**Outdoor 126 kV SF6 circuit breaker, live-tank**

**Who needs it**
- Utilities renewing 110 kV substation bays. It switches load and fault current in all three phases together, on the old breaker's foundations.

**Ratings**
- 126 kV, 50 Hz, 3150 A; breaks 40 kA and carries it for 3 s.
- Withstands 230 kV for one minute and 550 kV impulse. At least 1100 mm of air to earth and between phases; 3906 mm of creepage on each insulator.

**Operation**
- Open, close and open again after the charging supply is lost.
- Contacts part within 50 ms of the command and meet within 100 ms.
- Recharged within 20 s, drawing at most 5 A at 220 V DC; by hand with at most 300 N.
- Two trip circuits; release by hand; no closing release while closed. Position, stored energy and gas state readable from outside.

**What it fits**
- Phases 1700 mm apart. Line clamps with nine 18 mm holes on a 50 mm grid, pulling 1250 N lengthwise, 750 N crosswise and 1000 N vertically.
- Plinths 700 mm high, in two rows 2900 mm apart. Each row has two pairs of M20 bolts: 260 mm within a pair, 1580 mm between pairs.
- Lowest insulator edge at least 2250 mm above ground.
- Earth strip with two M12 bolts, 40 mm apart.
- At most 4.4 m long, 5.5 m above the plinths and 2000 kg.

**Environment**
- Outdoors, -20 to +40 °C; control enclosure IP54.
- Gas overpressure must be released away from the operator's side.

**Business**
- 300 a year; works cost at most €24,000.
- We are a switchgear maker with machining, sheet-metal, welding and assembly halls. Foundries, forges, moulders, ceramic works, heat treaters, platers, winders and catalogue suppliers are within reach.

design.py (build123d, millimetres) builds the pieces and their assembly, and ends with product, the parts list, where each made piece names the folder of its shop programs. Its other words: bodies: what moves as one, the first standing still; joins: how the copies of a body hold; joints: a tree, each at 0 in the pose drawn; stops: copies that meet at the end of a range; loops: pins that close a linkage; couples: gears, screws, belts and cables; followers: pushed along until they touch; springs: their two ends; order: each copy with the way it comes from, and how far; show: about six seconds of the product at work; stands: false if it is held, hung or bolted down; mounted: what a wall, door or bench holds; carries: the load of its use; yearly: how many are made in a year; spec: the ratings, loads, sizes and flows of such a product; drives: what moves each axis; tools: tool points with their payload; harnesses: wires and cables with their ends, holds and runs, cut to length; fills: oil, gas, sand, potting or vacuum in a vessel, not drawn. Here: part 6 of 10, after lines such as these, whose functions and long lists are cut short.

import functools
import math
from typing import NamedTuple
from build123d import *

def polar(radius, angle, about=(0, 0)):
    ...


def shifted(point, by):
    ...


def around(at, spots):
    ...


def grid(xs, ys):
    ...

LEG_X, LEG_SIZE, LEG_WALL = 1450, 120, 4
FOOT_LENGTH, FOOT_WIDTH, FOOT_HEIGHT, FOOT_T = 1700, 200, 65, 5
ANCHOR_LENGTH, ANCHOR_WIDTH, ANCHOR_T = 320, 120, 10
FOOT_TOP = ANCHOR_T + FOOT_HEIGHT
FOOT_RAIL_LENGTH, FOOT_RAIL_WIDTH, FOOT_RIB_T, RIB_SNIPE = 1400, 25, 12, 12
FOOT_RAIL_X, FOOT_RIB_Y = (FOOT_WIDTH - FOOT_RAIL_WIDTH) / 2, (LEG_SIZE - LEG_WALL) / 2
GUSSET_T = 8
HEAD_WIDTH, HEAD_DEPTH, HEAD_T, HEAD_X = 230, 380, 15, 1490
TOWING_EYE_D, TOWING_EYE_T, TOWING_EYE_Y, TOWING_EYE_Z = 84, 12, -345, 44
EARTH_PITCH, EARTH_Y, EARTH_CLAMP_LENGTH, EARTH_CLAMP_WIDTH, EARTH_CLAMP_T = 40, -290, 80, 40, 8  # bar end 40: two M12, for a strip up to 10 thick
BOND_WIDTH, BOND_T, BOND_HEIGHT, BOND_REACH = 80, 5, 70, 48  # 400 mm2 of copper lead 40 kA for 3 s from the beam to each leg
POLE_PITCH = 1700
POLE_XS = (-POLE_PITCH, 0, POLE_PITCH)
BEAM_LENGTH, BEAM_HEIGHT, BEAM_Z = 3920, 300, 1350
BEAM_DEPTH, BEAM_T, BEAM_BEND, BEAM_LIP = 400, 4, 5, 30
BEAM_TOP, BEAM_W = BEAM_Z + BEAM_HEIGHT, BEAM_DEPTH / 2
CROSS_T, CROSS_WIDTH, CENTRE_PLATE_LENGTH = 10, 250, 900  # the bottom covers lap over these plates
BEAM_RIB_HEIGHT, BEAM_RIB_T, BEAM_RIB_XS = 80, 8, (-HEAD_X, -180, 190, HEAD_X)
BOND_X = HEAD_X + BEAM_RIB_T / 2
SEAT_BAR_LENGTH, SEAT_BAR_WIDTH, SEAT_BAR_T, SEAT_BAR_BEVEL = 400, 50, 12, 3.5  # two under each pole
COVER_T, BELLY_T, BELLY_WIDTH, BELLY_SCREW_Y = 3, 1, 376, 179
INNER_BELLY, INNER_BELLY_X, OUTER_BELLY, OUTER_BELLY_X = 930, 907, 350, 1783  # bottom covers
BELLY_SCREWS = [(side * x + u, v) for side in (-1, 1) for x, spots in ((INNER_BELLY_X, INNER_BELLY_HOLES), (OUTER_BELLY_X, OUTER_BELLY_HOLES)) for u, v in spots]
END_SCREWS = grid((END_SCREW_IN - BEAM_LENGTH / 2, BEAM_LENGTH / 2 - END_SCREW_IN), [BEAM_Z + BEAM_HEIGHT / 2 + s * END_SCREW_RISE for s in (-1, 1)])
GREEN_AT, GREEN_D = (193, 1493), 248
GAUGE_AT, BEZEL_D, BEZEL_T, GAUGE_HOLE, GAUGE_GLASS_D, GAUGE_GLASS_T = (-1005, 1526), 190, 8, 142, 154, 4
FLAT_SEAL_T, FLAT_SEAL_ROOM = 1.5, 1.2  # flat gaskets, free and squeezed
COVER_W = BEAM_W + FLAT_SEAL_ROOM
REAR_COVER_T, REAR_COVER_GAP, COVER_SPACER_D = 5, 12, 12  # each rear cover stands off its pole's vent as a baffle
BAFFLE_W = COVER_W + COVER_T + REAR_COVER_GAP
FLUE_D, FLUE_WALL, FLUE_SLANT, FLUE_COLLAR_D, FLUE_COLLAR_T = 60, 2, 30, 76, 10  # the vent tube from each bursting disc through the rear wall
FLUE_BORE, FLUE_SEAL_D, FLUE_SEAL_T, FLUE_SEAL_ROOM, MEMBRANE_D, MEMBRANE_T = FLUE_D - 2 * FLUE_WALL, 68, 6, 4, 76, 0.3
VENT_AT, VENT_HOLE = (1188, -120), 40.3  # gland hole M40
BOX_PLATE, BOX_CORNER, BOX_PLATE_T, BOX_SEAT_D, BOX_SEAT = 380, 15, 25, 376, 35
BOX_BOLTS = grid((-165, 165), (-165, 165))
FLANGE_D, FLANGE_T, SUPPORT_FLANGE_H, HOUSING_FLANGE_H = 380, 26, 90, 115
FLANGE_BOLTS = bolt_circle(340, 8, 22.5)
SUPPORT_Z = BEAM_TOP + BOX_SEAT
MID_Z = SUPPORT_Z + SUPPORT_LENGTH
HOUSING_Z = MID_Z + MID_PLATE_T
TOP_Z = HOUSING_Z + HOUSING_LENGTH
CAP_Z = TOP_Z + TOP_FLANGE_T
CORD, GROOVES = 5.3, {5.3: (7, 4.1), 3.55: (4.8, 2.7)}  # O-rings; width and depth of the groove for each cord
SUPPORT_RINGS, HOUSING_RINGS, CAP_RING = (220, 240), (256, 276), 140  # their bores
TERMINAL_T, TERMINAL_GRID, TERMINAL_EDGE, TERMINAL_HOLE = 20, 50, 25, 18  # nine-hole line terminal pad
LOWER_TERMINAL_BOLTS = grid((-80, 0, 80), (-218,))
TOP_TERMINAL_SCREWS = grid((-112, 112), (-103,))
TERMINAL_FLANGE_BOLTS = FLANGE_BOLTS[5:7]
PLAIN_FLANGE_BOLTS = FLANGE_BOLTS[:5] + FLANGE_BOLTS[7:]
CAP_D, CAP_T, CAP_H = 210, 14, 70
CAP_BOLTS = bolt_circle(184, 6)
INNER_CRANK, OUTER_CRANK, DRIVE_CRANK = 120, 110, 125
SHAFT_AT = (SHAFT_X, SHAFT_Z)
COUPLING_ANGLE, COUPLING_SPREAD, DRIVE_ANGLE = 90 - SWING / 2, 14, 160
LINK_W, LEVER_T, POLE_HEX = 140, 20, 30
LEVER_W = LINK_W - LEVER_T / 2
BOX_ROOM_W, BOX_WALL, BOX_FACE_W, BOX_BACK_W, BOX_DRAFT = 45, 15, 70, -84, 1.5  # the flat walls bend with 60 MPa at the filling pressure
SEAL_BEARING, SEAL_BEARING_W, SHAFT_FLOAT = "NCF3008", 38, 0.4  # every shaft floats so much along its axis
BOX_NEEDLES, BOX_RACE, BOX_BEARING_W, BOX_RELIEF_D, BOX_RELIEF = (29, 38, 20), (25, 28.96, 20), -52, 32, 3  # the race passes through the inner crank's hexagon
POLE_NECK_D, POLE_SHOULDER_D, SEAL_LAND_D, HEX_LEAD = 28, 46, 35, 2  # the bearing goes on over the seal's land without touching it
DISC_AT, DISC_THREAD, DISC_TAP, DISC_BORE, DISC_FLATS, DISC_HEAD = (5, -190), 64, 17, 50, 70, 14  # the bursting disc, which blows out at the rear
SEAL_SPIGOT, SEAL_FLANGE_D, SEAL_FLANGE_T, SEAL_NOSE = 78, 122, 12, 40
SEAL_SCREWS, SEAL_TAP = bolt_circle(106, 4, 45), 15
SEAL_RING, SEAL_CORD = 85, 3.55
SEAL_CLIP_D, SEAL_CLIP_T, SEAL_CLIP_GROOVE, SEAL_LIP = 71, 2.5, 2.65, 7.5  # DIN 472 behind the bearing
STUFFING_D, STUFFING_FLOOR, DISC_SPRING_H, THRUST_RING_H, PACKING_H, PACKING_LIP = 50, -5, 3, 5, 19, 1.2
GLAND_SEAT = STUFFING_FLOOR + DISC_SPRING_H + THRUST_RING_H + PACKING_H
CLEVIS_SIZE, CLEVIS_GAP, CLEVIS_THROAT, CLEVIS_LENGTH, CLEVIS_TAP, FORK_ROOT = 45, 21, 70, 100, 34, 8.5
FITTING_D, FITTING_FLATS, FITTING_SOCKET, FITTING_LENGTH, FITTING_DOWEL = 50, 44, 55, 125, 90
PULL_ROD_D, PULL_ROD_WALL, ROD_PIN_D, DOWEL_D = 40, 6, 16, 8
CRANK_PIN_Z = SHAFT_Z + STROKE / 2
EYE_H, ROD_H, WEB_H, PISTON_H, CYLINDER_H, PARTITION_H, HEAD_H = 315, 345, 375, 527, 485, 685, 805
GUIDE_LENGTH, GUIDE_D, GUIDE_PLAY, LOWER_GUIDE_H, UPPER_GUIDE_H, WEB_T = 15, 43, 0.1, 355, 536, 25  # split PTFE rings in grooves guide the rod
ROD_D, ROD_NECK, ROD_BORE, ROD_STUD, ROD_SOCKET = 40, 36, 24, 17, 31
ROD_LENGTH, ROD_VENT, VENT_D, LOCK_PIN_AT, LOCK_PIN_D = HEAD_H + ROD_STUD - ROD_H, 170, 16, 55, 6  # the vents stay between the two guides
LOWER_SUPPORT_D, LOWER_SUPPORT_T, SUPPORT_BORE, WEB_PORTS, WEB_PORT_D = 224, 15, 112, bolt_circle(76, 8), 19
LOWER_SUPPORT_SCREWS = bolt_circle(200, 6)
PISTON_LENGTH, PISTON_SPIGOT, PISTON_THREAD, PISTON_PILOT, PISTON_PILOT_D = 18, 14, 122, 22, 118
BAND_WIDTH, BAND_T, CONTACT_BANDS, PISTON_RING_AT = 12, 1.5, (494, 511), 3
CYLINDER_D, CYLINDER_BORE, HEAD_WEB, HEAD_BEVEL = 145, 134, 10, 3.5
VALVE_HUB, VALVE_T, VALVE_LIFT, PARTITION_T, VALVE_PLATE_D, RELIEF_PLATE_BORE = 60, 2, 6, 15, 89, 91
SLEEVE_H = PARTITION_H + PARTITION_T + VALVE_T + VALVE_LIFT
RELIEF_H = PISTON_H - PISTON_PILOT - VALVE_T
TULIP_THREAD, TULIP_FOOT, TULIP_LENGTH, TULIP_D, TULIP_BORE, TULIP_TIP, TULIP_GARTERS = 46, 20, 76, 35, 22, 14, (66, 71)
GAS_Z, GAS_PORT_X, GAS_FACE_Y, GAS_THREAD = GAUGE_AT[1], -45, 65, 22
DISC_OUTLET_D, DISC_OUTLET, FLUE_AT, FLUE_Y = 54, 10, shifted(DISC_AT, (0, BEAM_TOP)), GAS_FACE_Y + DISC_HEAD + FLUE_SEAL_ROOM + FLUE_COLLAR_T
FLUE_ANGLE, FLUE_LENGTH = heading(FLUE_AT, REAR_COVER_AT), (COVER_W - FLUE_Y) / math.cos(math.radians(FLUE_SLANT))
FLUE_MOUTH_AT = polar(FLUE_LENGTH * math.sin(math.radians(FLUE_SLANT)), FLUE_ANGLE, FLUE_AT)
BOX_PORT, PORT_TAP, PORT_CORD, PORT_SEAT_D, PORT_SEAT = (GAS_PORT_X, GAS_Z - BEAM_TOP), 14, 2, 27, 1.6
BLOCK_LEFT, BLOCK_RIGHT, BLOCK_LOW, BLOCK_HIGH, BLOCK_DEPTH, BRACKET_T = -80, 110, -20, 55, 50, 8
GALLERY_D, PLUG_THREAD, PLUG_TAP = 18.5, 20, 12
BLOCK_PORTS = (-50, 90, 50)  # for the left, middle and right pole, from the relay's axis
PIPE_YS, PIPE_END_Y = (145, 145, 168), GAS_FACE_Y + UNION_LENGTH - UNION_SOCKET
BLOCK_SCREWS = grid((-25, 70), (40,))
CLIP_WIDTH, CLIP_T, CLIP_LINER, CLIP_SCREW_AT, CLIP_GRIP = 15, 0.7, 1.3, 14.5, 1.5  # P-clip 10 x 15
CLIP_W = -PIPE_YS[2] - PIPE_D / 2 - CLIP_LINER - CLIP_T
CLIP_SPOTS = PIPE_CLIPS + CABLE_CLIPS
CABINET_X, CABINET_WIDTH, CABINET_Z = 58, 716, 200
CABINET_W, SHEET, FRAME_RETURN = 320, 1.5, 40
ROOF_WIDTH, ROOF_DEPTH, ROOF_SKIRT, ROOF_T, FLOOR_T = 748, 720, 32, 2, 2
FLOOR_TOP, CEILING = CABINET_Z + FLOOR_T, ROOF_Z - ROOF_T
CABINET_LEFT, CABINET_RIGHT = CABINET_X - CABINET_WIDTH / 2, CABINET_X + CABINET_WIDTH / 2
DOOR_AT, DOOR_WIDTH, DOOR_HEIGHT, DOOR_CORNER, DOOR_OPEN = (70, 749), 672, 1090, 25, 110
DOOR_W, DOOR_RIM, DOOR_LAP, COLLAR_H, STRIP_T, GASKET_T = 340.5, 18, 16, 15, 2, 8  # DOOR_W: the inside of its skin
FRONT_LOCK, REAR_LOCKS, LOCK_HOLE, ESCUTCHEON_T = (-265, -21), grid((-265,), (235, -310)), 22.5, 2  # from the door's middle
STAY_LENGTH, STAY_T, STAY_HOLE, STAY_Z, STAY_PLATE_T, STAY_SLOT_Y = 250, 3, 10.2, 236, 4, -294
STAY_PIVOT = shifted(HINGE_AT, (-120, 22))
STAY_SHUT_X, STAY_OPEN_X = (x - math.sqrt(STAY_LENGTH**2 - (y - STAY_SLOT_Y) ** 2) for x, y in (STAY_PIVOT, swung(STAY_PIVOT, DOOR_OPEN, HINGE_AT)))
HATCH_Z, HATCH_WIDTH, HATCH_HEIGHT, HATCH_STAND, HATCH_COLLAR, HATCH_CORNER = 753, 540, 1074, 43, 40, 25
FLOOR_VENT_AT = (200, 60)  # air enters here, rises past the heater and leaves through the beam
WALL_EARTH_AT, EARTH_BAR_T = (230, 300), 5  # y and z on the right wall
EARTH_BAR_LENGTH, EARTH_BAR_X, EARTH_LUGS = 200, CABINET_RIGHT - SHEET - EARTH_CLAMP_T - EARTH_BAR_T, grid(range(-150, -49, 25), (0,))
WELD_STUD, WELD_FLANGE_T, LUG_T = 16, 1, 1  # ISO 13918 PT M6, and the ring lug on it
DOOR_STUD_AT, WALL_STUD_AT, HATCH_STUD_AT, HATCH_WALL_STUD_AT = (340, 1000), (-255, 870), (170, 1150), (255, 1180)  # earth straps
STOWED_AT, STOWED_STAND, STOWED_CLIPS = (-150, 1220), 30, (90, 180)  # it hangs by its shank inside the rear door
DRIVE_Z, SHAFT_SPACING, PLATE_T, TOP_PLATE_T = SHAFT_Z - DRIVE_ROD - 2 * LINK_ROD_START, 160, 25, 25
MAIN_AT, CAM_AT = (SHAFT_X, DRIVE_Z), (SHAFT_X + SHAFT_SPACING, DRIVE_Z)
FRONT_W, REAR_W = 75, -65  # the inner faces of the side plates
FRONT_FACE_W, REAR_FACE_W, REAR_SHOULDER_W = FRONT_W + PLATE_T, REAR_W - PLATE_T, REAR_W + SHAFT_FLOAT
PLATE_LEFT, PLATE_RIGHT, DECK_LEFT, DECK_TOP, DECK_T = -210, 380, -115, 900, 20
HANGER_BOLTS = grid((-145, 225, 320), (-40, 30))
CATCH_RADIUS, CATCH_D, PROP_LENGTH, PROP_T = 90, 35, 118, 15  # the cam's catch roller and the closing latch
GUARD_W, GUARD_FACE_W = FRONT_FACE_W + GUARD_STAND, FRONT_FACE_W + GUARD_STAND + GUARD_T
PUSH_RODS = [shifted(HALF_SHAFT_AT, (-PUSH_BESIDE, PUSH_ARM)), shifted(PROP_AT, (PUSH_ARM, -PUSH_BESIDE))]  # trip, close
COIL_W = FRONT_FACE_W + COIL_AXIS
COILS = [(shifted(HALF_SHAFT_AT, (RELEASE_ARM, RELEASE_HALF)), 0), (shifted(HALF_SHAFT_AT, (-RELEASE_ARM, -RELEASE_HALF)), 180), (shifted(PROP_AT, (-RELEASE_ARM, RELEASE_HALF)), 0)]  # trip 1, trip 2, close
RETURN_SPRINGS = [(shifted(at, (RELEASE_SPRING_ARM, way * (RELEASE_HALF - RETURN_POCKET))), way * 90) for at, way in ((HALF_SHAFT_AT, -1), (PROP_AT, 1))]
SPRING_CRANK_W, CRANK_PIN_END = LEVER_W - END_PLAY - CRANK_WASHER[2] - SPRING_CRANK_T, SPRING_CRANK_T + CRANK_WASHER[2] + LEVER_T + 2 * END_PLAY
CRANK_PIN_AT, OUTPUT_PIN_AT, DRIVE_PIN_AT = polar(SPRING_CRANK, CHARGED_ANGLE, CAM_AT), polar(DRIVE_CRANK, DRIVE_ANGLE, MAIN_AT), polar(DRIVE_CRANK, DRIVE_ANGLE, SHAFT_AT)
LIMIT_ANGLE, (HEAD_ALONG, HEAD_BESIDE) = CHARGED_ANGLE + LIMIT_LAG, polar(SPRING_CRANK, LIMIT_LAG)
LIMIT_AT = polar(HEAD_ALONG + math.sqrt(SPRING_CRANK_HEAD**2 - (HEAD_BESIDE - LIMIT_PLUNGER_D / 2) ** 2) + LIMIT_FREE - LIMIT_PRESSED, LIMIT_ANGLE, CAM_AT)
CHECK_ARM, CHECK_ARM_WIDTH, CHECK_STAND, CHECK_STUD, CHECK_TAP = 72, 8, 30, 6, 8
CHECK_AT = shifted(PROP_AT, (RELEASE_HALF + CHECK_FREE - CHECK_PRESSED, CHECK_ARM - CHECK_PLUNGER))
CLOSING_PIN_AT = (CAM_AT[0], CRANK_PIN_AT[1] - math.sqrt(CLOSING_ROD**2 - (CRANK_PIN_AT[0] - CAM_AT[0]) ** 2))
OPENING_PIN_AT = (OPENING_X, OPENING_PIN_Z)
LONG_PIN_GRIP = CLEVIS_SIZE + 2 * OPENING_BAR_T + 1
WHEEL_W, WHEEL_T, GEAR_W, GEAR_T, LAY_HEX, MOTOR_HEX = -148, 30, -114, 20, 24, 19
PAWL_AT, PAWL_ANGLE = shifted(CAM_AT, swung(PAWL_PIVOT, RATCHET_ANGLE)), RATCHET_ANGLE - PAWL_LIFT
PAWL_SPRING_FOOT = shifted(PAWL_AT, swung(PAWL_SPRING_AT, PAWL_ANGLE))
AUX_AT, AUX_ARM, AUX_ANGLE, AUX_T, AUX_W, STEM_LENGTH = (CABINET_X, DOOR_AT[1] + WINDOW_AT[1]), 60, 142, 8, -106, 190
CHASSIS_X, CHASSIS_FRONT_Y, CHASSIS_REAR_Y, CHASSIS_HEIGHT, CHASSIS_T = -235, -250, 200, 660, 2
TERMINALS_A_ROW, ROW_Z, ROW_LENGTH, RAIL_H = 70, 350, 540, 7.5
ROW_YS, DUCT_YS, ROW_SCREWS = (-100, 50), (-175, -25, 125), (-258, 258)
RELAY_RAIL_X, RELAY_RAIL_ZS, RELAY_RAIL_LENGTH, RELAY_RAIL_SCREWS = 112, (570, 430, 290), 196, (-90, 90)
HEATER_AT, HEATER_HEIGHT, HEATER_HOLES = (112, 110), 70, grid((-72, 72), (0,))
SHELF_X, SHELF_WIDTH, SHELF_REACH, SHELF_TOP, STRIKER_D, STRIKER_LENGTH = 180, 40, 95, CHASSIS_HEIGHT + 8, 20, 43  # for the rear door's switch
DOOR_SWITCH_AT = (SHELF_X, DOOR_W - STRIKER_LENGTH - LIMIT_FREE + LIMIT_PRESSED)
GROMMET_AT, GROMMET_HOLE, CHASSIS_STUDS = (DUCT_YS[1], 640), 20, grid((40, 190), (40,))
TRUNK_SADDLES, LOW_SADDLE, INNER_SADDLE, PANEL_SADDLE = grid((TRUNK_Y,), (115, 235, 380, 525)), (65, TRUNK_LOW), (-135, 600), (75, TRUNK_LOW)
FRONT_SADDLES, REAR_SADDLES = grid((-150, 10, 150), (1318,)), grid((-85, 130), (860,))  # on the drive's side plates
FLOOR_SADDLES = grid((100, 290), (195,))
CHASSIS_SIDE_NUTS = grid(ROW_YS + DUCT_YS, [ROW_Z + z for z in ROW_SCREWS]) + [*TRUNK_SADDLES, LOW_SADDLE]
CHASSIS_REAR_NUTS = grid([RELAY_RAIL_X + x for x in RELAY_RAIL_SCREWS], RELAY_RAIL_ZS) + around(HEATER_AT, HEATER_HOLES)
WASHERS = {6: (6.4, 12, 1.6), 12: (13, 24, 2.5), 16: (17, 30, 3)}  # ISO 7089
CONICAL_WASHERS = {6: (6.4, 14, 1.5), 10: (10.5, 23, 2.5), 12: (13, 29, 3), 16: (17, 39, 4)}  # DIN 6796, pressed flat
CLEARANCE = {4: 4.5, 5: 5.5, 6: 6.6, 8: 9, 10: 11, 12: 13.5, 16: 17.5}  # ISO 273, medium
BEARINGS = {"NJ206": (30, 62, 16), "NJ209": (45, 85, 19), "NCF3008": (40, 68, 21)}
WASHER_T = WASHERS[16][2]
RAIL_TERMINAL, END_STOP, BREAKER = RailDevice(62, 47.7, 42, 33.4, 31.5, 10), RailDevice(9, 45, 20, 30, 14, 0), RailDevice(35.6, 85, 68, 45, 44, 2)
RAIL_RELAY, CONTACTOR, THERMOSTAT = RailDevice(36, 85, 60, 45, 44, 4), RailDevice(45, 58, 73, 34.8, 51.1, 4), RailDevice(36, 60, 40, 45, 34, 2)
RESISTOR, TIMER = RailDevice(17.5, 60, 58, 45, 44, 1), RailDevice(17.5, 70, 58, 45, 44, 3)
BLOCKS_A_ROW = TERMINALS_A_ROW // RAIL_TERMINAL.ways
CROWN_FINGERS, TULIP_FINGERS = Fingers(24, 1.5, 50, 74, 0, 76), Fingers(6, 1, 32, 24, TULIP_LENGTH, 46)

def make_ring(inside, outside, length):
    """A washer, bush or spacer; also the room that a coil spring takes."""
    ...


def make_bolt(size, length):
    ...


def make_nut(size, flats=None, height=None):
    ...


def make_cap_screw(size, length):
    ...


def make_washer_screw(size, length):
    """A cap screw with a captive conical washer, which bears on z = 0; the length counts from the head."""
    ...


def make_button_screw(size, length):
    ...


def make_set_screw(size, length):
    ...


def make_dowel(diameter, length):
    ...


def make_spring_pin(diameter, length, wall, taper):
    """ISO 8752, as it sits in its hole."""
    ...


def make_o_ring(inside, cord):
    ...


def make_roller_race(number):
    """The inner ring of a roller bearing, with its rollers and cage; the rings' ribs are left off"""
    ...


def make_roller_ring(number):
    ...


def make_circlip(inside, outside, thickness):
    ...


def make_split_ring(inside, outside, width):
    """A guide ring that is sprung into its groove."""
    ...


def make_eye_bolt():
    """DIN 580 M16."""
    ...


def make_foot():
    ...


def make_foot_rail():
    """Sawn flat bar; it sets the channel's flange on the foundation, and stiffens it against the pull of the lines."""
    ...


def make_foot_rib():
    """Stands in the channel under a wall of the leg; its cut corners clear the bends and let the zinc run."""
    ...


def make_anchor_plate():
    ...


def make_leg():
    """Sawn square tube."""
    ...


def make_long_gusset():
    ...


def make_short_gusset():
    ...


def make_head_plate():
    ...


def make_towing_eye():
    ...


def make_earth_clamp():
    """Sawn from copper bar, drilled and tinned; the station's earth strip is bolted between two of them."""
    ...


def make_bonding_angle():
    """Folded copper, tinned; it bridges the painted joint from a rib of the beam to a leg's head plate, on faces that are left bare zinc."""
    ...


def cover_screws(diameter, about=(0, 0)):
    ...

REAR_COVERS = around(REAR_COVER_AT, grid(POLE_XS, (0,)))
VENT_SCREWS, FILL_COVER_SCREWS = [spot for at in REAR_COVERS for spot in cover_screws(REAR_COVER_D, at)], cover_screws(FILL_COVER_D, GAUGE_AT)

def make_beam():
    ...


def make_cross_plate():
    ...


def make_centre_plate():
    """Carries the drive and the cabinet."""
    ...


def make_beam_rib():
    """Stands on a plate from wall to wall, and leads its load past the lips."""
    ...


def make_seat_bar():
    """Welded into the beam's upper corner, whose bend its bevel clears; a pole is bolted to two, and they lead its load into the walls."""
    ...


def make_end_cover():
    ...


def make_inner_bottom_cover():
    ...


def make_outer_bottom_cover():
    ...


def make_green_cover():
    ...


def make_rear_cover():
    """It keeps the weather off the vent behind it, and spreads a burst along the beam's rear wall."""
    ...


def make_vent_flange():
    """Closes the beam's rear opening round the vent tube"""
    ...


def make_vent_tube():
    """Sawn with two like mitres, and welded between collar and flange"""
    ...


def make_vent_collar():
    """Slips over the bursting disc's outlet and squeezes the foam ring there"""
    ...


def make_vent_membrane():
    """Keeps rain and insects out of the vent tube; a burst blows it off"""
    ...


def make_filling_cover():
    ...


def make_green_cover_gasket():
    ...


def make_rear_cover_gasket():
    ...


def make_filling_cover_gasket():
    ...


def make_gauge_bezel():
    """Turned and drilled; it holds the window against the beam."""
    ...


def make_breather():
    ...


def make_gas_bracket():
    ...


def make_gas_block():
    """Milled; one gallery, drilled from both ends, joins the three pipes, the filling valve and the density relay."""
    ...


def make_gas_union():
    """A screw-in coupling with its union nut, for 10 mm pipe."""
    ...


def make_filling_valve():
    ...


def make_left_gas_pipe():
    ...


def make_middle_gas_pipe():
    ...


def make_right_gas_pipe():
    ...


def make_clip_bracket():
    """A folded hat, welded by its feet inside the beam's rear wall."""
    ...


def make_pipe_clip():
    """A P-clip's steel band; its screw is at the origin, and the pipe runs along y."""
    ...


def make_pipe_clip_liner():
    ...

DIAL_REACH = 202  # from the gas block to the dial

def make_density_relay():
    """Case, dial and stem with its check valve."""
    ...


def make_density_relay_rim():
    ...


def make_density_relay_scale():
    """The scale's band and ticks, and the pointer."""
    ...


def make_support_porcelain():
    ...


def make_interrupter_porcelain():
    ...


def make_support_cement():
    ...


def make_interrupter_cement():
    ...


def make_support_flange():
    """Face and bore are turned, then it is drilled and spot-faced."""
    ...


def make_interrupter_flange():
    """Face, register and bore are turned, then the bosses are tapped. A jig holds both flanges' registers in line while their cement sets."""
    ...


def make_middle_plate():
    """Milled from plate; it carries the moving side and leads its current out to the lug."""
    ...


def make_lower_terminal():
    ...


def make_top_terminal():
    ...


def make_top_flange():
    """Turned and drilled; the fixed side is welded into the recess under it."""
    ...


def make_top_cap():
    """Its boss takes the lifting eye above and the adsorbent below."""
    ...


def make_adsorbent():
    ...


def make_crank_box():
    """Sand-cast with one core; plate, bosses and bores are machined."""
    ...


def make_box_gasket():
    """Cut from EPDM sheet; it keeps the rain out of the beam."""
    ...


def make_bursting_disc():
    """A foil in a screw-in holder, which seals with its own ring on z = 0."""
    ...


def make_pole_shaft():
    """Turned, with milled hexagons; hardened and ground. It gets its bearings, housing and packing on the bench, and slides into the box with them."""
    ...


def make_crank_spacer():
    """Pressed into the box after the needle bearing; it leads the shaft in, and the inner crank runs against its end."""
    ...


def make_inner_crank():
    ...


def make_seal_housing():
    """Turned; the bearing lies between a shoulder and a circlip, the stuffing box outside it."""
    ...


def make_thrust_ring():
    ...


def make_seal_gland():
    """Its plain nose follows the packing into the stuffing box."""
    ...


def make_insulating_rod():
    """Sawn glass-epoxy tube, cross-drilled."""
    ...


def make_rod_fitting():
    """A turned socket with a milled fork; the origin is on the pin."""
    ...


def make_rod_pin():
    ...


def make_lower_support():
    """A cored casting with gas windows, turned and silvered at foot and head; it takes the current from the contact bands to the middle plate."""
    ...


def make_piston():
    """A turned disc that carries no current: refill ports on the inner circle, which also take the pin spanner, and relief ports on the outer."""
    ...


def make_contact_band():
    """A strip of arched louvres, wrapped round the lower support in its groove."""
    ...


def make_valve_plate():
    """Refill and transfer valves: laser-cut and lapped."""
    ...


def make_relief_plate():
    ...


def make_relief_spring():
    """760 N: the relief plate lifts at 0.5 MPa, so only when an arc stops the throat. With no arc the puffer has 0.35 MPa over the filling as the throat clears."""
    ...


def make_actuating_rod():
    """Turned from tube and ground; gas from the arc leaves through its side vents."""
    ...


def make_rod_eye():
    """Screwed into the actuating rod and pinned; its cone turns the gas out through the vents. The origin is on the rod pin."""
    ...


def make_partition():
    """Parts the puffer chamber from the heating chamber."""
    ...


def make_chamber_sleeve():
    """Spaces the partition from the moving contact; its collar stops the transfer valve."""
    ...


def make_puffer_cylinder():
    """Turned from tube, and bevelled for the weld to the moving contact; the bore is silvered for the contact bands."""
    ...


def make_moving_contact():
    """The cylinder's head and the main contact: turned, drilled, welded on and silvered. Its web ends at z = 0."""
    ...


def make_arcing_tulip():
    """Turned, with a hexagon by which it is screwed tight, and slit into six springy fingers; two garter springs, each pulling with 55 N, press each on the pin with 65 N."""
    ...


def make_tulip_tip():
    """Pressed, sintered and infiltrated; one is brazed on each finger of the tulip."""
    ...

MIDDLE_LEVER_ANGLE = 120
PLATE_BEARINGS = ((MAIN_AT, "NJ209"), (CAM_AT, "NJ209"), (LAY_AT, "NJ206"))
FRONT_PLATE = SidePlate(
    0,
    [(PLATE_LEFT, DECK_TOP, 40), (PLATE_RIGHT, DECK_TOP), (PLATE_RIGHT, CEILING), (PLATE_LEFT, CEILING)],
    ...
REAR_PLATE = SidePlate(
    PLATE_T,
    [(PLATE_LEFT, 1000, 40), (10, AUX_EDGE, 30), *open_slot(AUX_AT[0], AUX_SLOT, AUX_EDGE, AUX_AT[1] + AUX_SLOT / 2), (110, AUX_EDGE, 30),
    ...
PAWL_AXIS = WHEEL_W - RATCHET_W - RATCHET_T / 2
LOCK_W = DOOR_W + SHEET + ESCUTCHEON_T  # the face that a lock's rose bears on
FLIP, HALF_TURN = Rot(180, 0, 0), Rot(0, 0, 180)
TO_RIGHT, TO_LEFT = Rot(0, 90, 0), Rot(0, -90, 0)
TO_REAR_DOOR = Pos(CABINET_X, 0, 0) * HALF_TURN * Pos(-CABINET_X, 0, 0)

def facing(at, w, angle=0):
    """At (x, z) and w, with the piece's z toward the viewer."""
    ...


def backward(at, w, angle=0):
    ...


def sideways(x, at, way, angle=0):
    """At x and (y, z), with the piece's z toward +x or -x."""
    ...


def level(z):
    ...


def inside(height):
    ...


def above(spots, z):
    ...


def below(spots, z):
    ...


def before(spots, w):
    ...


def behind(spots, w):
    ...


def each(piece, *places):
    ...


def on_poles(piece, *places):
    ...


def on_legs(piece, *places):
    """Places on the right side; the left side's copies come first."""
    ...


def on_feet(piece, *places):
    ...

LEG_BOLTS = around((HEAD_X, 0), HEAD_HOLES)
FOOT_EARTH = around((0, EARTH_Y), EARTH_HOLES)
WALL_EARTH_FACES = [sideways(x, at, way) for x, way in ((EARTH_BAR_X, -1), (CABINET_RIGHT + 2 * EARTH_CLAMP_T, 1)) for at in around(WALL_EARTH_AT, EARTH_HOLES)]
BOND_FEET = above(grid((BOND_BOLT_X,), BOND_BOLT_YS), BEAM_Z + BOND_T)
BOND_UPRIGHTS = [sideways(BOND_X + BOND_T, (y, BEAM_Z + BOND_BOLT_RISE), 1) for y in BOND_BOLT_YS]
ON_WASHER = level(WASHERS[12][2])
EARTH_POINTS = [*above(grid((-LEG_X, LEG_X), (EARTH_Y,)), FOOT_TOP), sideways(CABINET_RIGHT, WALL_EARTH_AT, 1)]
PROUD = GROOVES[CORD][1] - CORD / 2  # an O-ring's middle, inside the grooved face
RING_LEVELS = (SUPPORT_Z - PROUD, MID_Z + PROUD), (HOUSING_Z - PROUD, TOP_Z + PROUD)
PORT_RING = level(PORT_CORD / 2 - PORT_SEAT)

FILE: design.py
CLIPS = [facing(at, CLIP_W, -90) for at in CLIP_SPOTS]
ROD_PIN_ZS = (CRANK_PIN_Z, HOUSING_Z + EYE_H)
POLE_LEVERS = [facing(shifted(SHAFT_AT, (-POLE_PITCH, 0)), LEVER_W, COUPLING_ANGLE), facing(SHAFT_AT, LEVER_W, MIDDLE_LEVER_ANGLE), facing(shifted(SHAFT_AT, (POLE_PITCH, 0)), LEVER_W + LEVER_T, COUPLING_ANGLE) * FLIP]
LEFT_PIN_AT, RIGHT_PIN_AT = (polar(OUTER_CRANK, COUPLING_ANGLE + s * COUPLING_SPREAD, SHAFT_AT) for s in (1, -1))
COUPLING_PINS = [shifted(LEFT_PIN_AT, (-POLE_PITCH, 0)), LEFT_PIN_AT, RIGHT_PIN_AT, shifted(RIGHT_PIN_AT, (POLE_PITCH, 0))]
CLEVISES = [Pos(x, -LINK_W, z) * turn for (x, z), turn in zip([*COUPLING_PINS, OUTPUT_PIN_AT, DRIVE_PIN_AT], (TO_RIGHT, TO_LEFT, TO_RIGHT, TO_LEFT, Location(), FLIP))]
LINK_PINS = before([*COUPLING_PINS, DRIVE_PIN_AT, CLOSING_PIN_AT], LINK_W - CLEVIS_SIZE / 2)
LONG_PINS = before([OUTPUT_PIN_AT, OPENING_PIN_AT], LINK_W + LONG_PIN_GRIP / 2)
PIN_ENDS = [place * level(CLEVIS_SIZE) for place in LINK_PINS]
CATCH_AT = shifted(CAM_AT, (0, CATCH_RADIUS))
RETURN_PLACES = [facing(foot, w, angle) * TO_RIGHT for (foot, angle), w in zip([*RETURN_SPRINGS, (PAWL_SPRING_FOOT, PAWL_ANGLE)], (COIL_W, COIL_W, WHEEL_W - PAWL_AXIS))]
AUX_PINS = [polar(AUX_ARM, AUX_ANGLE, at) for at in (MAIN_AT, AUX_AT)]
SOLENOIDS = [facing(tip, COIL_W, angle) * Rot(-90, 0, 0) for tip, angle in COILS]
BUTTONS = before(PUSH_RODS, GUARD_FACE_W)
VENTS = [(Pos(*VENT_AT, BEAM_TOP), BEAM_T), (Pos(*FLOOR_VENT_AT, CABINET_Z) * FLIP, FLOOR_T)]  # place and wall
LOCKS = [facing(shifted(DOOR_AT, FRONT_LOCK), LOCK_W), *[TO_REAR_DOOR * place for place in before(around(DOOR_AT, REAR_LOCKS), LOCK_W)]]
STAY_PINS, STAY_NUT_Z = (STAY_PIVOT, (STAY_SHUT_X, STAY_SLOT_Y)), STAY_Z - 0.8
CHASSIS = Pos(CHASSIS_X, 0, FLOOR_TOP)
PANEL_AT = (CHASSIS_X, FLOOR_TOP)
TERMINAL_RAILS, DUCTS = ([CHASSIS * sideways(0, (y, ROW_Z), -1, 90) for y in ys] for ys in (ROW_YS, DUCT_YS))
RELAY_RAILS = [CHASSIS * backward((RELAY_RAIL_X, z), -CHASSIS_REAR_Y) for z in RELAY_RAIL_ZS]


def row(rail, devices):
    """The places of devices side by side about a rail's middle, between two end stops."""
    widths = [device.width for device in (END_STOP, *devices, END_STOP)]
    return [rail * Pos(sum(widths[:k]) + (width - sum(widths)) / 2, 0, 0) for k, width in enumerate(widths)]


TERMINAL_ROWS = [row(rail, [RAIL_TERMINAL] * BLOCKS_A_ROW) for rail in TERMINAL_RAILS]
BREAKER_ROW, RELAY_ROW, MOTOR_ROW = map(row, RELAY_RAILS, ([BREAKER] * 4, [RAIL_RELAY] * 4, [CONTACTOR, TIMER, *[RESISTOR] * 3, THERMOSTAT]))
ROW_ENDS = [places[k] for places in (*TERMINAL_ROWS, BREAKER_ROW, RELAY_ROW, MOTOR_ROW) for k in (0, -1)]
HEATER = CHASSIS * backward(HEATER_AT, -CHASSIS_REAR_Y)
SIDE_RAIL_SCREWS = [rail * Pos(x, 0, 1) for rail in TERMINAL_RAILS for x in ROW_SCREWS] + [duct * Pos(x, 0, SHEET) for duct in DUCTS for x in ROW_SCREWS]
REAR_RAIL_SCREWS = [rail * Pos(x, 0, 1) for rail in RELAY_RAILS for x in RELAY_RAIL_SCREWS] + behind(around(shifted(PANEL_AT, HEATER_AT), HEATER_HOLES), -CHASSIS_REAR_Y - 3)
LIMIT_SWITCHES = [facing(LIMIT_AT, FRONT_FACE_W, LIMIT_ANGLE + 90), CHASSIS * Pos(*DOOR_SWITCH_AT, SHELF_TOP)]  # spring charged; rear door shut
LATCH_SWITCH = facing(CHECK_AT, FRONT_FACE_W + CHECK_STAND, 90)
CHASSIS_SADDLES = [CHASSIS * place for place in (sideways(0, LOW_SADDLE, -1, 180), *[sideways(0, at, -1, 90) for at in TRUNK_SADDLES], sideways(CHASSIS_T, INNER_SADDLE, 1, -90), facing(PANEL_SADDLE, -CHASSIS_FRONT_Y, 180))]
CLINCH_NUTS = [CHASSIS * place for place in (*[sideways(CHASSIS_T, at, 1) for at in CHASSIS_SIDE_NUTS], sideways(0, INNER_SADDLE, -1),
                                             backward(PANEL_SADDLE, -CHASSIS_FRONT_Y - CHASSIS_T), *before(CHASSIS_REAR_NUTS, CHASSIS_T - CHASSIS_REAR_Y))]
EDGE_SADDLES = [sideways(PLATE_LEFT, (-w - PLATE_T / 2, z), -1, 90) for w, plate in ((FRONT_W, FRONT_PLATE), (REAR_FACE_W, REAR_PLATE)) for z in plate.saddles]
SADDLES = CHASSIS_SADDLES + EDGE_SADDLES + before(FRONT_SADDLES, FRONT_FACE_W) + before(REAR_SADDLES, REAR_W) + above(FLOOR_SADDLES, FLOOR_TOP)
EARTH_STUDS = [
    *[side * place for side in (Location(), TO_REAR_DOOR) for place in (backward(DOOR_STUD_AT, DOOR_W), sideways(CABINET_RIGHT - SHEET, WALL_STUD_AT, -1))],
    sideways(CABINET_LEFT - HATCH_STAND, HATCH_STUD_AT, 1), sideways(CABINET_LEFT + SHEET, HATCH_WALL_STUD_AT, 1),
    *[CHASSIS * place for place in behind(CHASSIS_STUDS, -CHASSIS_REAR_Y)],
]
LUG_SEAT = level(WELD_FLANGE_T + WASHERS[6][2])
BAR_LUG = sideways(EARTH_BAR_X, shifted(WALL_EARTH_AT, EARTH_LUGS[-1]), -1)
STOWED = TO_REAR_DOOR * backward(STOWED_AT, DOOR_W - STOWED_STAND, 180)
CRANK_CLIPS = [STOWED * Pos(x, 0, -STOWED_STAND) for x in STOWED_CLIPS]
FRONT_COVER_HEADS = before(cover_screws(GREEN_D, GREEN_AT), COVER_W + COVER_T) + before(cover_screws(BEZEL_D, GAUGE_AT), BEAM_W + BEZEL_T) + before(END_SCREWS, BEAM_W)
REAR_COVER_HEADS = behind(FILL_COVER_SCREWS, -COVER_W - COVER_T) + behind(END_SCREWS, -BEAM_W)
GAS_PORTS = [*behind(around(GAUGE_AT, grid((0, *BLOCK_PORTS), (0,))), -GAS_FACE_Y), facing(GAUGE_AT, BLOCK_DEPTH - GAS_FACE_Y), *behind([(x + GAS_PORT_X, GAS_Z) for x in POLE_XS], -GAS_FACE_Y)]
LEVER_ENDS = [*[Pos(x, 0, 0) * facing(SHAFT_AT, LEVER_W + LEVER_T) for x in POLE_XS], facing(CRANK_PIN_AT, SPRING_CRANK_W + CRANK_PIN_END)]
FRAME_WASHERS = [*on_legs(Location(), *below(LEG_BOLTS, BEAM_Z - HEAD_T)), *on_poles(Location(), *above(BOX_BOLTS, BEAM_TOP + BOX_PLATE_T)), *above(HANGER_BOLTS, BEAM_Z + CROSS_T)]
FLANGE_WASHERS = above(FLANGE_BOLTS, SUPPORT_Z + FLANGE_T) + below(FLANGE_BOLTS, MID_Z - FLANGE_T) + above(PLAIN_FLANGE_BOLTS, CAP_Z) + above(TERMINAL_FLANGE_BOLTS, CAP_Z + TERMINAL_T)
EARTH_WASHERS = [*on_feet(Location(), *above(FOOT_EARTH, FOOT_TOP + 2 * EARTH_CLAMP_T), *below(FOOT_EARTH, FOOT_TOP - FOOT_T)), *on_legs(Location(), *BOND_UPRIGHTS, *BOND_FEET), *WALL_EARTH_FACES]
EARTH_NUTS = [*on_feet(ON_WASHER, *below(FOOT_EARTH, FOOT_TOP - FOOT_T)), *on_legs(level(-BOND_T - BEAM_RIB_T) * FLIP, *BOND_UPRIGHTS), *each(ON_WASHER, *WALL_EARTH_FACES[2:])]


def plate_bearings(number, rear=REAR_W):
    return [facing(at, w) for at, kind in PLATE_BEARINGS if kind == number for w in (FRONT_W, rear - BEARINGS[number][2])]


if __name__ == "__main__":
    assembly = Compound(children=[
        level(BEAM_Z) * make_beam(),  # Beam-1
        level(BEAM_Z) * make_centre_plate(),  # Centre plate-1
        *on_legs(make_cross_plate(), Pos(HEAD_X, 0, BEAM_Z)),  # Cross plate
        *each(make_beam_rib(), *[sideways(x - BEAM_RIB_T / 2, (0, BEAM_Z + CROSS_T), 1) for x in BEAM_RIB_XS]),  # Beam rib
        *on_poles(make_seat_bar(), *[turn * level(BEAM_TOP - BEAM_T - SEAT_BAR_T) for turn in (Location(), HALF_TURN)]),  # Seat bar
        *on_legs(make_end_cover(), sideways(BEAM_LENGTH / 2, (0, BEAM_Z + BEAM_HEIGHT / 2), 1)),  # End cover
        *on_legs(make_inner_bottom_cover(), Pos(INNER_BELLY_X, 0, BEAM_Z - BELLY_T)),  # Inner bottom cover
        *on_legs(make_outer_bottom_cover(), Pos(OUTER_BELLY_X, 0, BEAM_Z - BELLY_T)),  # Outer bottom cover
        facing(GREEN_AT, COVER_W) * make_green_cover(),  # Green cover-1
        *each(make_rear_cover(), *behind(REAR_COVERS, -BAFFLE_W)),  # Rear cover
        *each(make_ring(CLEARANCE[6], COVER_SPACER_D, REAR_COVER_GAP), *before(VENT_SCREWS, -BAFFLE_W)),  # Cover spacer
        *each(make_button_screw(6, 30), *behind(VENT_SCREWS, -BAFFLE_W - REAR_COVER_T)),  # Vent screw
        *each(make_vent_flange(), *before(REAR_COVERS, -COVER_W - COVER_T)),  # Vent flange
        *on_poles(make_vent_tube(), backward(FLUE_AT, -FLUE_Y, FLUE_ANGLE) * Rot(0, -FLUE_SLANT, 0)),  # Vent tube
        *on_poles(make_vent_collar(), facing(FLUE_AT, -FLUE_Y)),  # Vent collar
        *on_poles(make_ring(DISC_OUTLET_D, FLUE_SEAL_D, FLUE_SEAL_T), backward(FLUE_AT, -GAS_FACE_Y - DISC_HEAD)),  # Vent seal
        *on_poles(make_vent_membrane(), backward(FLUE_MOUTH_AT, -COVER_W - COVER_T)),  # Vent membrane
        backward(GAUGE_AT, -COVER_W) * make_filling_cover(),  # Filling cover-1
        facing(GREEN_AT, BEAM_W) * make_green_cover_gasket(),  # Green cover gasket-1
        *each(make_rear_cover_gasket(), *behind(REAR_COVERS, -BEAM_W)),  # Rear cover gasket
        backward(GAUGE_AT, -BEAM_W) * make_filling_cover_gasket(),  # Filling cover gasket-1
        facing(GAUGE_AT, BEAM_W) * make_gauge_bezel(),  # Gauge bezel-1
        facing(GAUGE_AT, BEAM_W) * make_ring(GAUGE_HOLE, GAUGE_GLASS_D + 2, FLAT_SEAL_T),  # Gauge gasket-1
        facing(GAUGE_AT, BEAM_W + FLAT_SEAL_ROOM) * make_dowel(GAUGE_GLASS_D, GAUGE_GLASS_T),  # Gauge glass-1
        *each(make_button_screw(6, 12), *FRONT_COVER_HEADS, *REAR_COVER_HEADS, *below(BELLY_SCREWS, BEAM_Z - BELLY_T)),  # Cover screw
        *each(make_breather(), *[place for place, _ in VENTS]),  # Breather
        *each(make_nut(40, 46, 6), *[place * level(-wall) * FLIP for place, wall in VENTS]),  # Breather nut

        *on_feet(make_foot(), level(FOOT_TOP)),  # Foot
        *on_feet(make_anchor_plate(), *[Pos(0, s * (FOOT_LENGTH - ANCHOR_WIDTH) / 2, 0) for s in (-1, 1)]),  # Anchor plate
        *on_feet(make_foot_rail(), *[Pos(x, 0, 0) * Rot(0, 0, 90) for x in (-FOOT_RAIL_X, FOOT_RAIL_X)]),  # Foot rail
        *on_feet(make_foot_rib(), *[facing((0, ANCHOR_T), w - FOOT_RIB_T / 2) for w in (-FOOT_RIB_Y, FOOT_RIB_Y)]),  # Foot rib
        *on_feet(make_leg(), level(FOOT_TOP)),  # Leg
        *on_feet(make_long_gusset(), *[Rot(0, 0, a) * facing((LEG_SIZE / 2, FOOT_TOP), -GUSSET_T / 2) for a in (-90, 90)]),  # Long gusset
        *on_feet(make_short_gusset(), *[Rot(0, 0, a) * facing((LEG_SIZE / 2, FOOT_TOP), -GUSSET_T / 2) for a in (0, 180)]),  # Short gusset
        *on_legs(make_head_plate(), Pos(HEAD_X, 0, BEAM_Z - HEAD_T)),  # Head plate
        facing((FOOT_WIDTH / 2 - LEG_X, TOWING_EYE_Z), -TOWING_EYE_Y) * make_towing_eye(),  # Towing eye-1
        *on_legs(make_bolt(16, 50), *below(LEG_BOLTS, BEAM_Z - HEAD_T - WASHER_T)),  # Leg bolt
        *each(make_ring(*WASHERS[16]), *FRAME_WASHERS),  # Frame washer
        *on_legs(make_nut(16), *above(LEG_BOLTS, BEAM_Z + CROSS_T)),  # Leg nut
        *each(make_earth_clamp(), *[place * level(z) for place in EARTH_POINTS for z in (0, EARTH_CLAMP_T)], sideways(CABINET_RIGHT - SHEET, WALL_EARTH_AT, -1)),  # Earth clamp
        *on_feet(ON_WASHER * make_bolt(12, 50), *above(FOOT_EARTH, FOOT_TOP + 2 * EARTH_CLAMP_T)),  # Foot earth bolt
        *each(make_ring(*WASHERS[12]), *EARTH_WASHERS),  # Earth washer
        *each(make_nut(12), *EARTH_NUTS),  # Earth nut
        *on_legs(make_bonding_angle(), Pos(BOND_X, 0, BEAM_Z)),  # Bonding angle
        *on_legs(ON_WASHER * make_bolt(12, 30), *BOND_UPRIGHTS),  # Bonding bolt
        *on_legs(ON_WASHER * make_bolt(12, 20), *BOND_FEET),  # Bonding screw

        facing(GAUGE_AT, BLOCK_DEPTH - GAS_FACE_Y) * make_gas_bracket(),  # Gas bracket-1
        facing(GAUGE_AT, -GAS_FACE_Y) * make_gas_block(),  # Gas block-1
        *each(make_set_screw(PLUG_THREAD, 10), *[sideways(GAUGE_AT[0] + x, (GAS_FACE_Y - BLOCK_DEPTH / 2, GAS_Z), way) for x, way in ((BLOCK_LEFT, -1), (BLOCK_RIGHT, 1))]),  # Gallery plug
        *each(make_cap_screw(8, 60), *behind(around(GAUGE_AT, BLOCK_SCREWS), -GAS_FACE_Y)),  # Gas block screw
        *each(make_gas_union(), *behind(around(GAUGE_AT, grid(BLOCK_PORTS, (0,))), -GAS_FACE_Y)),  # Block union
        *on_poles(make_gas_union(), backward((GAS_PORT_X, GAS_Z), -GAS_FACE_Y)),  # Pole coupling
        Pos(POLE_XS[0] + GAS_PORT_X, PIPE_END_Y, GAS_Z) * make_left_gas_pipe(),  # Left gas pipe-1
        Pos(POLE_XS[1] + GAS_PORT_X, PIPE_END_Y, GAS_Z) * make_middle_gas_pipe(),  # Middle gas pipe-1
        Pos(POLE_XS[2] + GAS_PORT_X, PIPE_END_Y, GAS_Z) * make_right_gas_pipe(),  # Right gas pipe-1
        *each(PORT_RING * make_o_ring(GAS_THREAD, PORT_CORD), *GAS_PORTS),  # Port O-ring
        *each(make_clip_bracket(), *before(CLIP_SPOTS, BEAM_T - BEAM_W)),  # Clip bracket
        *each(make_pipe_clip(), *CLIPS),  # Pipe clip
        *each(make_pipe_clip_liner(), *CLIPS),  # Pipe clip liner
        *each(make_button_screw(6, 12), *before(CLIP_SPOTS, CLIP_W + CLIP_GRIP)),  # Pipe clip screw
        backward(GAUGE_AT, -GAS_FACE_Y) * make_filling_valve(),  # Filling valve-1
        facing(GAUGE_AT, BLOCK_DEPTH - GAS_FACE_Y) * make_density_relay(),  # Density relay-1
        facing(GAUGE_AT, BLOCK_DEPTH - GAS_FACE_Y + DIAL_REACH) * make_density_relay_rim(),  # Density relay rim-1
        facing(GAUGE_AT, BLOCK_DEPTH - GAS_FACE_Y + DIAL_REACH) * make_density_relay_scale(),  # Density relay scale-1

        *on_poles(make_crank_box(), level(BEAM_TOP)),  # Crank box
        *on_poles(make_box_gasket(), level(BEAM_TOP)),  # Box gasket
        *on_poles(make_bursting_disc(), level(BEAM_TOP) * backward(DISC_AT, -GAS_FACE_Y)),  # Bursting disc
        *on_poles(make_bolt(16, 45), *above(BOX_BOLTS, BEAM_TOP + BOX_PLATE_T + WASHER_T)),  # Box bolt
        *on_poles(make_support_porcelain(), level(SUPPORT_Z)),  # Support porcelain
        *on_poles(make_support_flange(), level(SUPPORT_Z), level(MID_Z) * FLIP),  # Support flange
        *on_poles(make_support_cement(), level(SUPPORT_Z), level(MID_Z) * FLIP),  # Support cement
        *on_poles(make_middle_plate(), level(MID_Z)),  # Middle plate
        *on_poles(make_interrupter_porcelain(), level(HOUSING_Z)),  # Interrupter porcelain
        *on_poles(make_interrupter_flange(), level(HOUSING_Z), level(TOP_Z) * FLIP),  # Interrupter flange
        *on_poles(make_interrupter_cement(), level(HOUSING_Z), level(TOP_Z) * FLIP),  # Interrupter cement
        *on_poles(make_top_flange(), level(TOP_Z)),  # Top flange
        *on_poles(make_top_cap(), level(CAP_Z)),  # Top cap
        *on_poles(make_eye_bolt(), level(CAP_Z + CAP_H)),  # Lifting eye
        *on_poles(make_adsorbent(), level(CAP_Z)),  # Adsorbent cartridge
        *on_poles(make_top_terminal(), level(CAP_Z)),  # Top terminal
        *on_poles(make_lower_terminal(), level(MID_Z - TERMINAL_T)),  # Lower terminal
        *on_poles(make_o_ring(SUPPORT_RINGS[0], CORD), *map(level, RING_LEVELS[0])),  # Support inner O-ring
        *on_poles(make_o_ring(SUPPORT_RINGS[1], CORD), *map(level, RING_LEVELS[0])),  # Support outer O-ring
        *on_poles(make_o_ring(HOUSING_RINGS[0], CORD), *map(level, RING_LEVELS[1])),  # Interrupter inner O-ring
        *on_poles(make_o_ring(HOUSING_RINGS[1], CORD), *map(level, RING_LEVELS[1])),  # Interrupter outer O-ring
        *on_poles(make_o_ring(CAP_RING, CORD), level(CAP_Z - PROUD)),  # Cap O-ring
        *on_poles(make_bolt(16, 55), *above(FLANGE_BOLTS, SUPPORT_Z + FLANGE_T + WASHER_T)),  # Base bolt
        *on_poles(make_ring(*WASHERS[16]), *FLANGE_WASHERS),  # Flange washer
        *on_poles(make_bolt(16, 80), *below(FLANGE_BOLTS, MID_Z - FLANGE_T - WASHER_T)),  # Middle bolt
        *on_poles(make_bolt(16, 60), *above(PLAIN_FLANGE_BOLTS, CAP_Z + WASHER_T)),  # Top bolt
        *on_poles(make_bolt(16, 80), *above(TERMINAL_FLANGE_BOLTS, CAP_Z + TERMINAL_T + WASHER_T)),  # Long top bolt
        *on_poles(make_bolt(12, 40), *above(TOP_TERMINAL_SCREWS, CAP_Z + TERMINAL_T + CONICAL_WASHERS[12][2])),  # Top terminal bolt
        *on_poles(make_ring(*CONICAL_WASHERS[12]), *above(TOP_TERMINAL_SCREWS, CAP_Z + TERMINAL_T)),  # Top terminal washer
        *on_poles(make_bolt(16, 50), *below(LOWER_TERMINAL_BOLTS, MID_Z - TERMINAL_T - CONICAL_WASHERS[16][2])),  # Lower terminal bolt
        *on_poles(make_ring(*CONICAL_WASHERS[16]), *below(LOWER_TERMINAL_BOLTS, MID_Z - TERMINAL_T)),  # Lower terminal washer
        *on_poles(make_bolt(10, 30), *above(CAP_BOLTS, CAP_Z + CAP_T)),  # Cap bolt

        *on_poles(make_pole_shaft(), facing(SHAFT_AT, 0)),  # Pole shaft
        *on_poles(make_inner_crank(), facing(SHAFT_AT, -LEVER_T / 2)),  # Inner crank
        *on_poles(make_crank_spacer(), facing(SHAFT_AT, BOX_BEARING_W)),  # Crank spacer
        *on_poles(make_ring(*BOX_RACE), backward(SHAFT_AT, BOX_BEARING_W)),  # Box bearing inner
        *on_poles(make_ring(*BOX_NEEDLES), backward(SHAFT_AT, BOX_BEARING_W)),  # Box bearing outer
        *on_poles(make_roller_race(SEAL_BEARING), facing(SHAFT_AT, SEAL_BEARING_W)),  # Seal bearing inner
        *on_poles(make_roller_ring(SEAL_BEARING), facing(SHAFT_AT, SEAL_BEARING_W)),  # Seal bearing outer
        *on_poles(make_circlip(62, SEAL_CLIP_D, SEAL_CLIP_T), backward(SHAFT_AT, SEAL_BEARING_W)),  # Seal circlip
        *on_poles(make_seal_housing(), facing(SHAFT_AT, BOX_FACE_W)),  # Seal housing
        *on_poles(make_o_ring(SEAL_RING, SEAL_CORD), facing(SHAFT_AT, BOX_FACE_W - GROOVES[SEAL_CORD][1] + SEAL_CORD / 2)),  # Housing O-ring
        *on_poles(make_cap_screw(8, 25), *before(around(SHAFT_AT, SEAL_SCREWS), BOX_FACE_W + SEAL_FLANGE_T)),  # Seal housing screw
        *on_poles(make_ring(36, STUFFING_D - 0.2, DISC_SPRING_H), facing(SHAFT_AT, BOX_FACE_W + STUFFING_FLOOR)),  # Seal disc spring
        *on_poles(make_thrust_ring(), facing(SHAFT_AT, BOX_FACE_W + STUFFING_FLOOR + DISC_SPRING_H)),  # Thrust ring
        *on_poles(make_ring(SEAL_LAND_D - PACKING_LIP, STUFFING_D + PACKING_LIP, PACKING_H), facing(SHAFT_AT, BOX_FACE_W + GLAND_SEAT - PACKING_H)),  # Shaft packing
        *on_poles(make_seal_gland(), facing(SHAFT_AT, BOX_FACE_W + GLAND_SEAT)),  # Seal gland
        *on_poles(make_insulating_rod(), level(CRANK_PIN_Z + FITTING_SOCKET)),  # Insulating rod
        *on_poles(make_rod_fitting(), level(ROD_PIN_ZS[0]), level(ROD_PIN_ZS[1]) * FLIP),  # Rod fitting
        *on_poles(make_spring_pin(DOWEL_D, FITTING_D, 1.5, 1.8), *before([(0, ROD_PIN_ZS[0] + FITTING_DOWEL), (0, ROD_PIN_ZS[1] - FITTING_DOWEL)], FITTING_D / 2)),  # Fitting dowel
        *on_poles(make_rod_pin(), *before(grid((0,), ROD_PIN_ZS), FITTING_FLATS / 2)),  # Rod pin
        *on_poles(make_circlip(15.2, 20, 1), *behind(grid((0,), ROD_PIN_ZS), -FITTING_FLATS / 2)),  # Rod pin circlip

        *on_poles(make_lower_support(), inside(0)),  # Lower support
        *on_poles(make_washer_screw(10, 40), *above(LOWER_SUPPORT_SCREWS, HOUSING_Z + LOWER_SUPPORT_T)),  # Lower support screw
        *on_poles(make_split_ring(ROD_D, GUIDE_D, GUIDE_LENGTH), inside(LOWER_GUIDE_H), inside(UPPER_GUIDE_H)),  # Rod guide ring
        *on_poles(make_piston(), inside(PISTON_H)),  # Piston
        *on_poles(make_contact_band(), *map(inside, CONTACT_BANDS)),  # Contact band
        *on_poles(make_split_ring(CYLINDER_BORE - 2 * BAND_T, CYLINDER_BORE - 0.1, BAND_WIDTH), inside(PISTON_H + PISTON_RING_AT)),  # Piston ring
        *on_poles(make_valve_plate(), inside(PISTON_H + PISTON_LENGTH), inside(PARTITION_H + PARTITION_T)),  # Valve plate
        *on_poles(make_circlip(57, 68, 2), inside(PISTON_H + PISTON_LENGTH + VALVE_T + VALVE_LIFT)),  # Valve circlip
        *on_poles(make_relief_plate(), inside(RELIEF_H)),  # Relief plate
        *on_poles(make_relief_spring(), inside(WEB_H)),  # Relief spring
        *on_poles(make_actuating_rod(), inside(ROD_H)),  # Actuating rod
        *on_poles(make_rod_eye(), inside(EYE_H)),  # Rod eye
        *on_poles(make_spring_pin(LOCK_PIN_D, ROD_NECK, 1.2, 1.2), sideways(ROD_NECK / 2, (0, HOUSING_Z + ROD_H + LOCK_PIN_AT), 1)),  # Rod eye dowel
        *on_poles(make_partition(), inside(PARTITION_H)),  # Partition
        *on_poles(make_chamber_sleeve(), inside(SLEEVE_H)),  # Chamber sleeve
        *on_poles(make_puffer_cylinder(), inside(CYLINDER_H)),  # Puffer cylinder
        *on_poles(make_moving_contact(), inside(HEAD_H)),  # Moving contact
        *on_poles(make_arcing_tulip(), inside(HEAD_H)),  # Arcing tulip
        *on_poles(make_tulip_tip(), *[inside(HEAD_H + TULIP_LENGTH) * place for place in PolarLocations(0, TULIP_FINGERS.count)]),  # Tulip tip
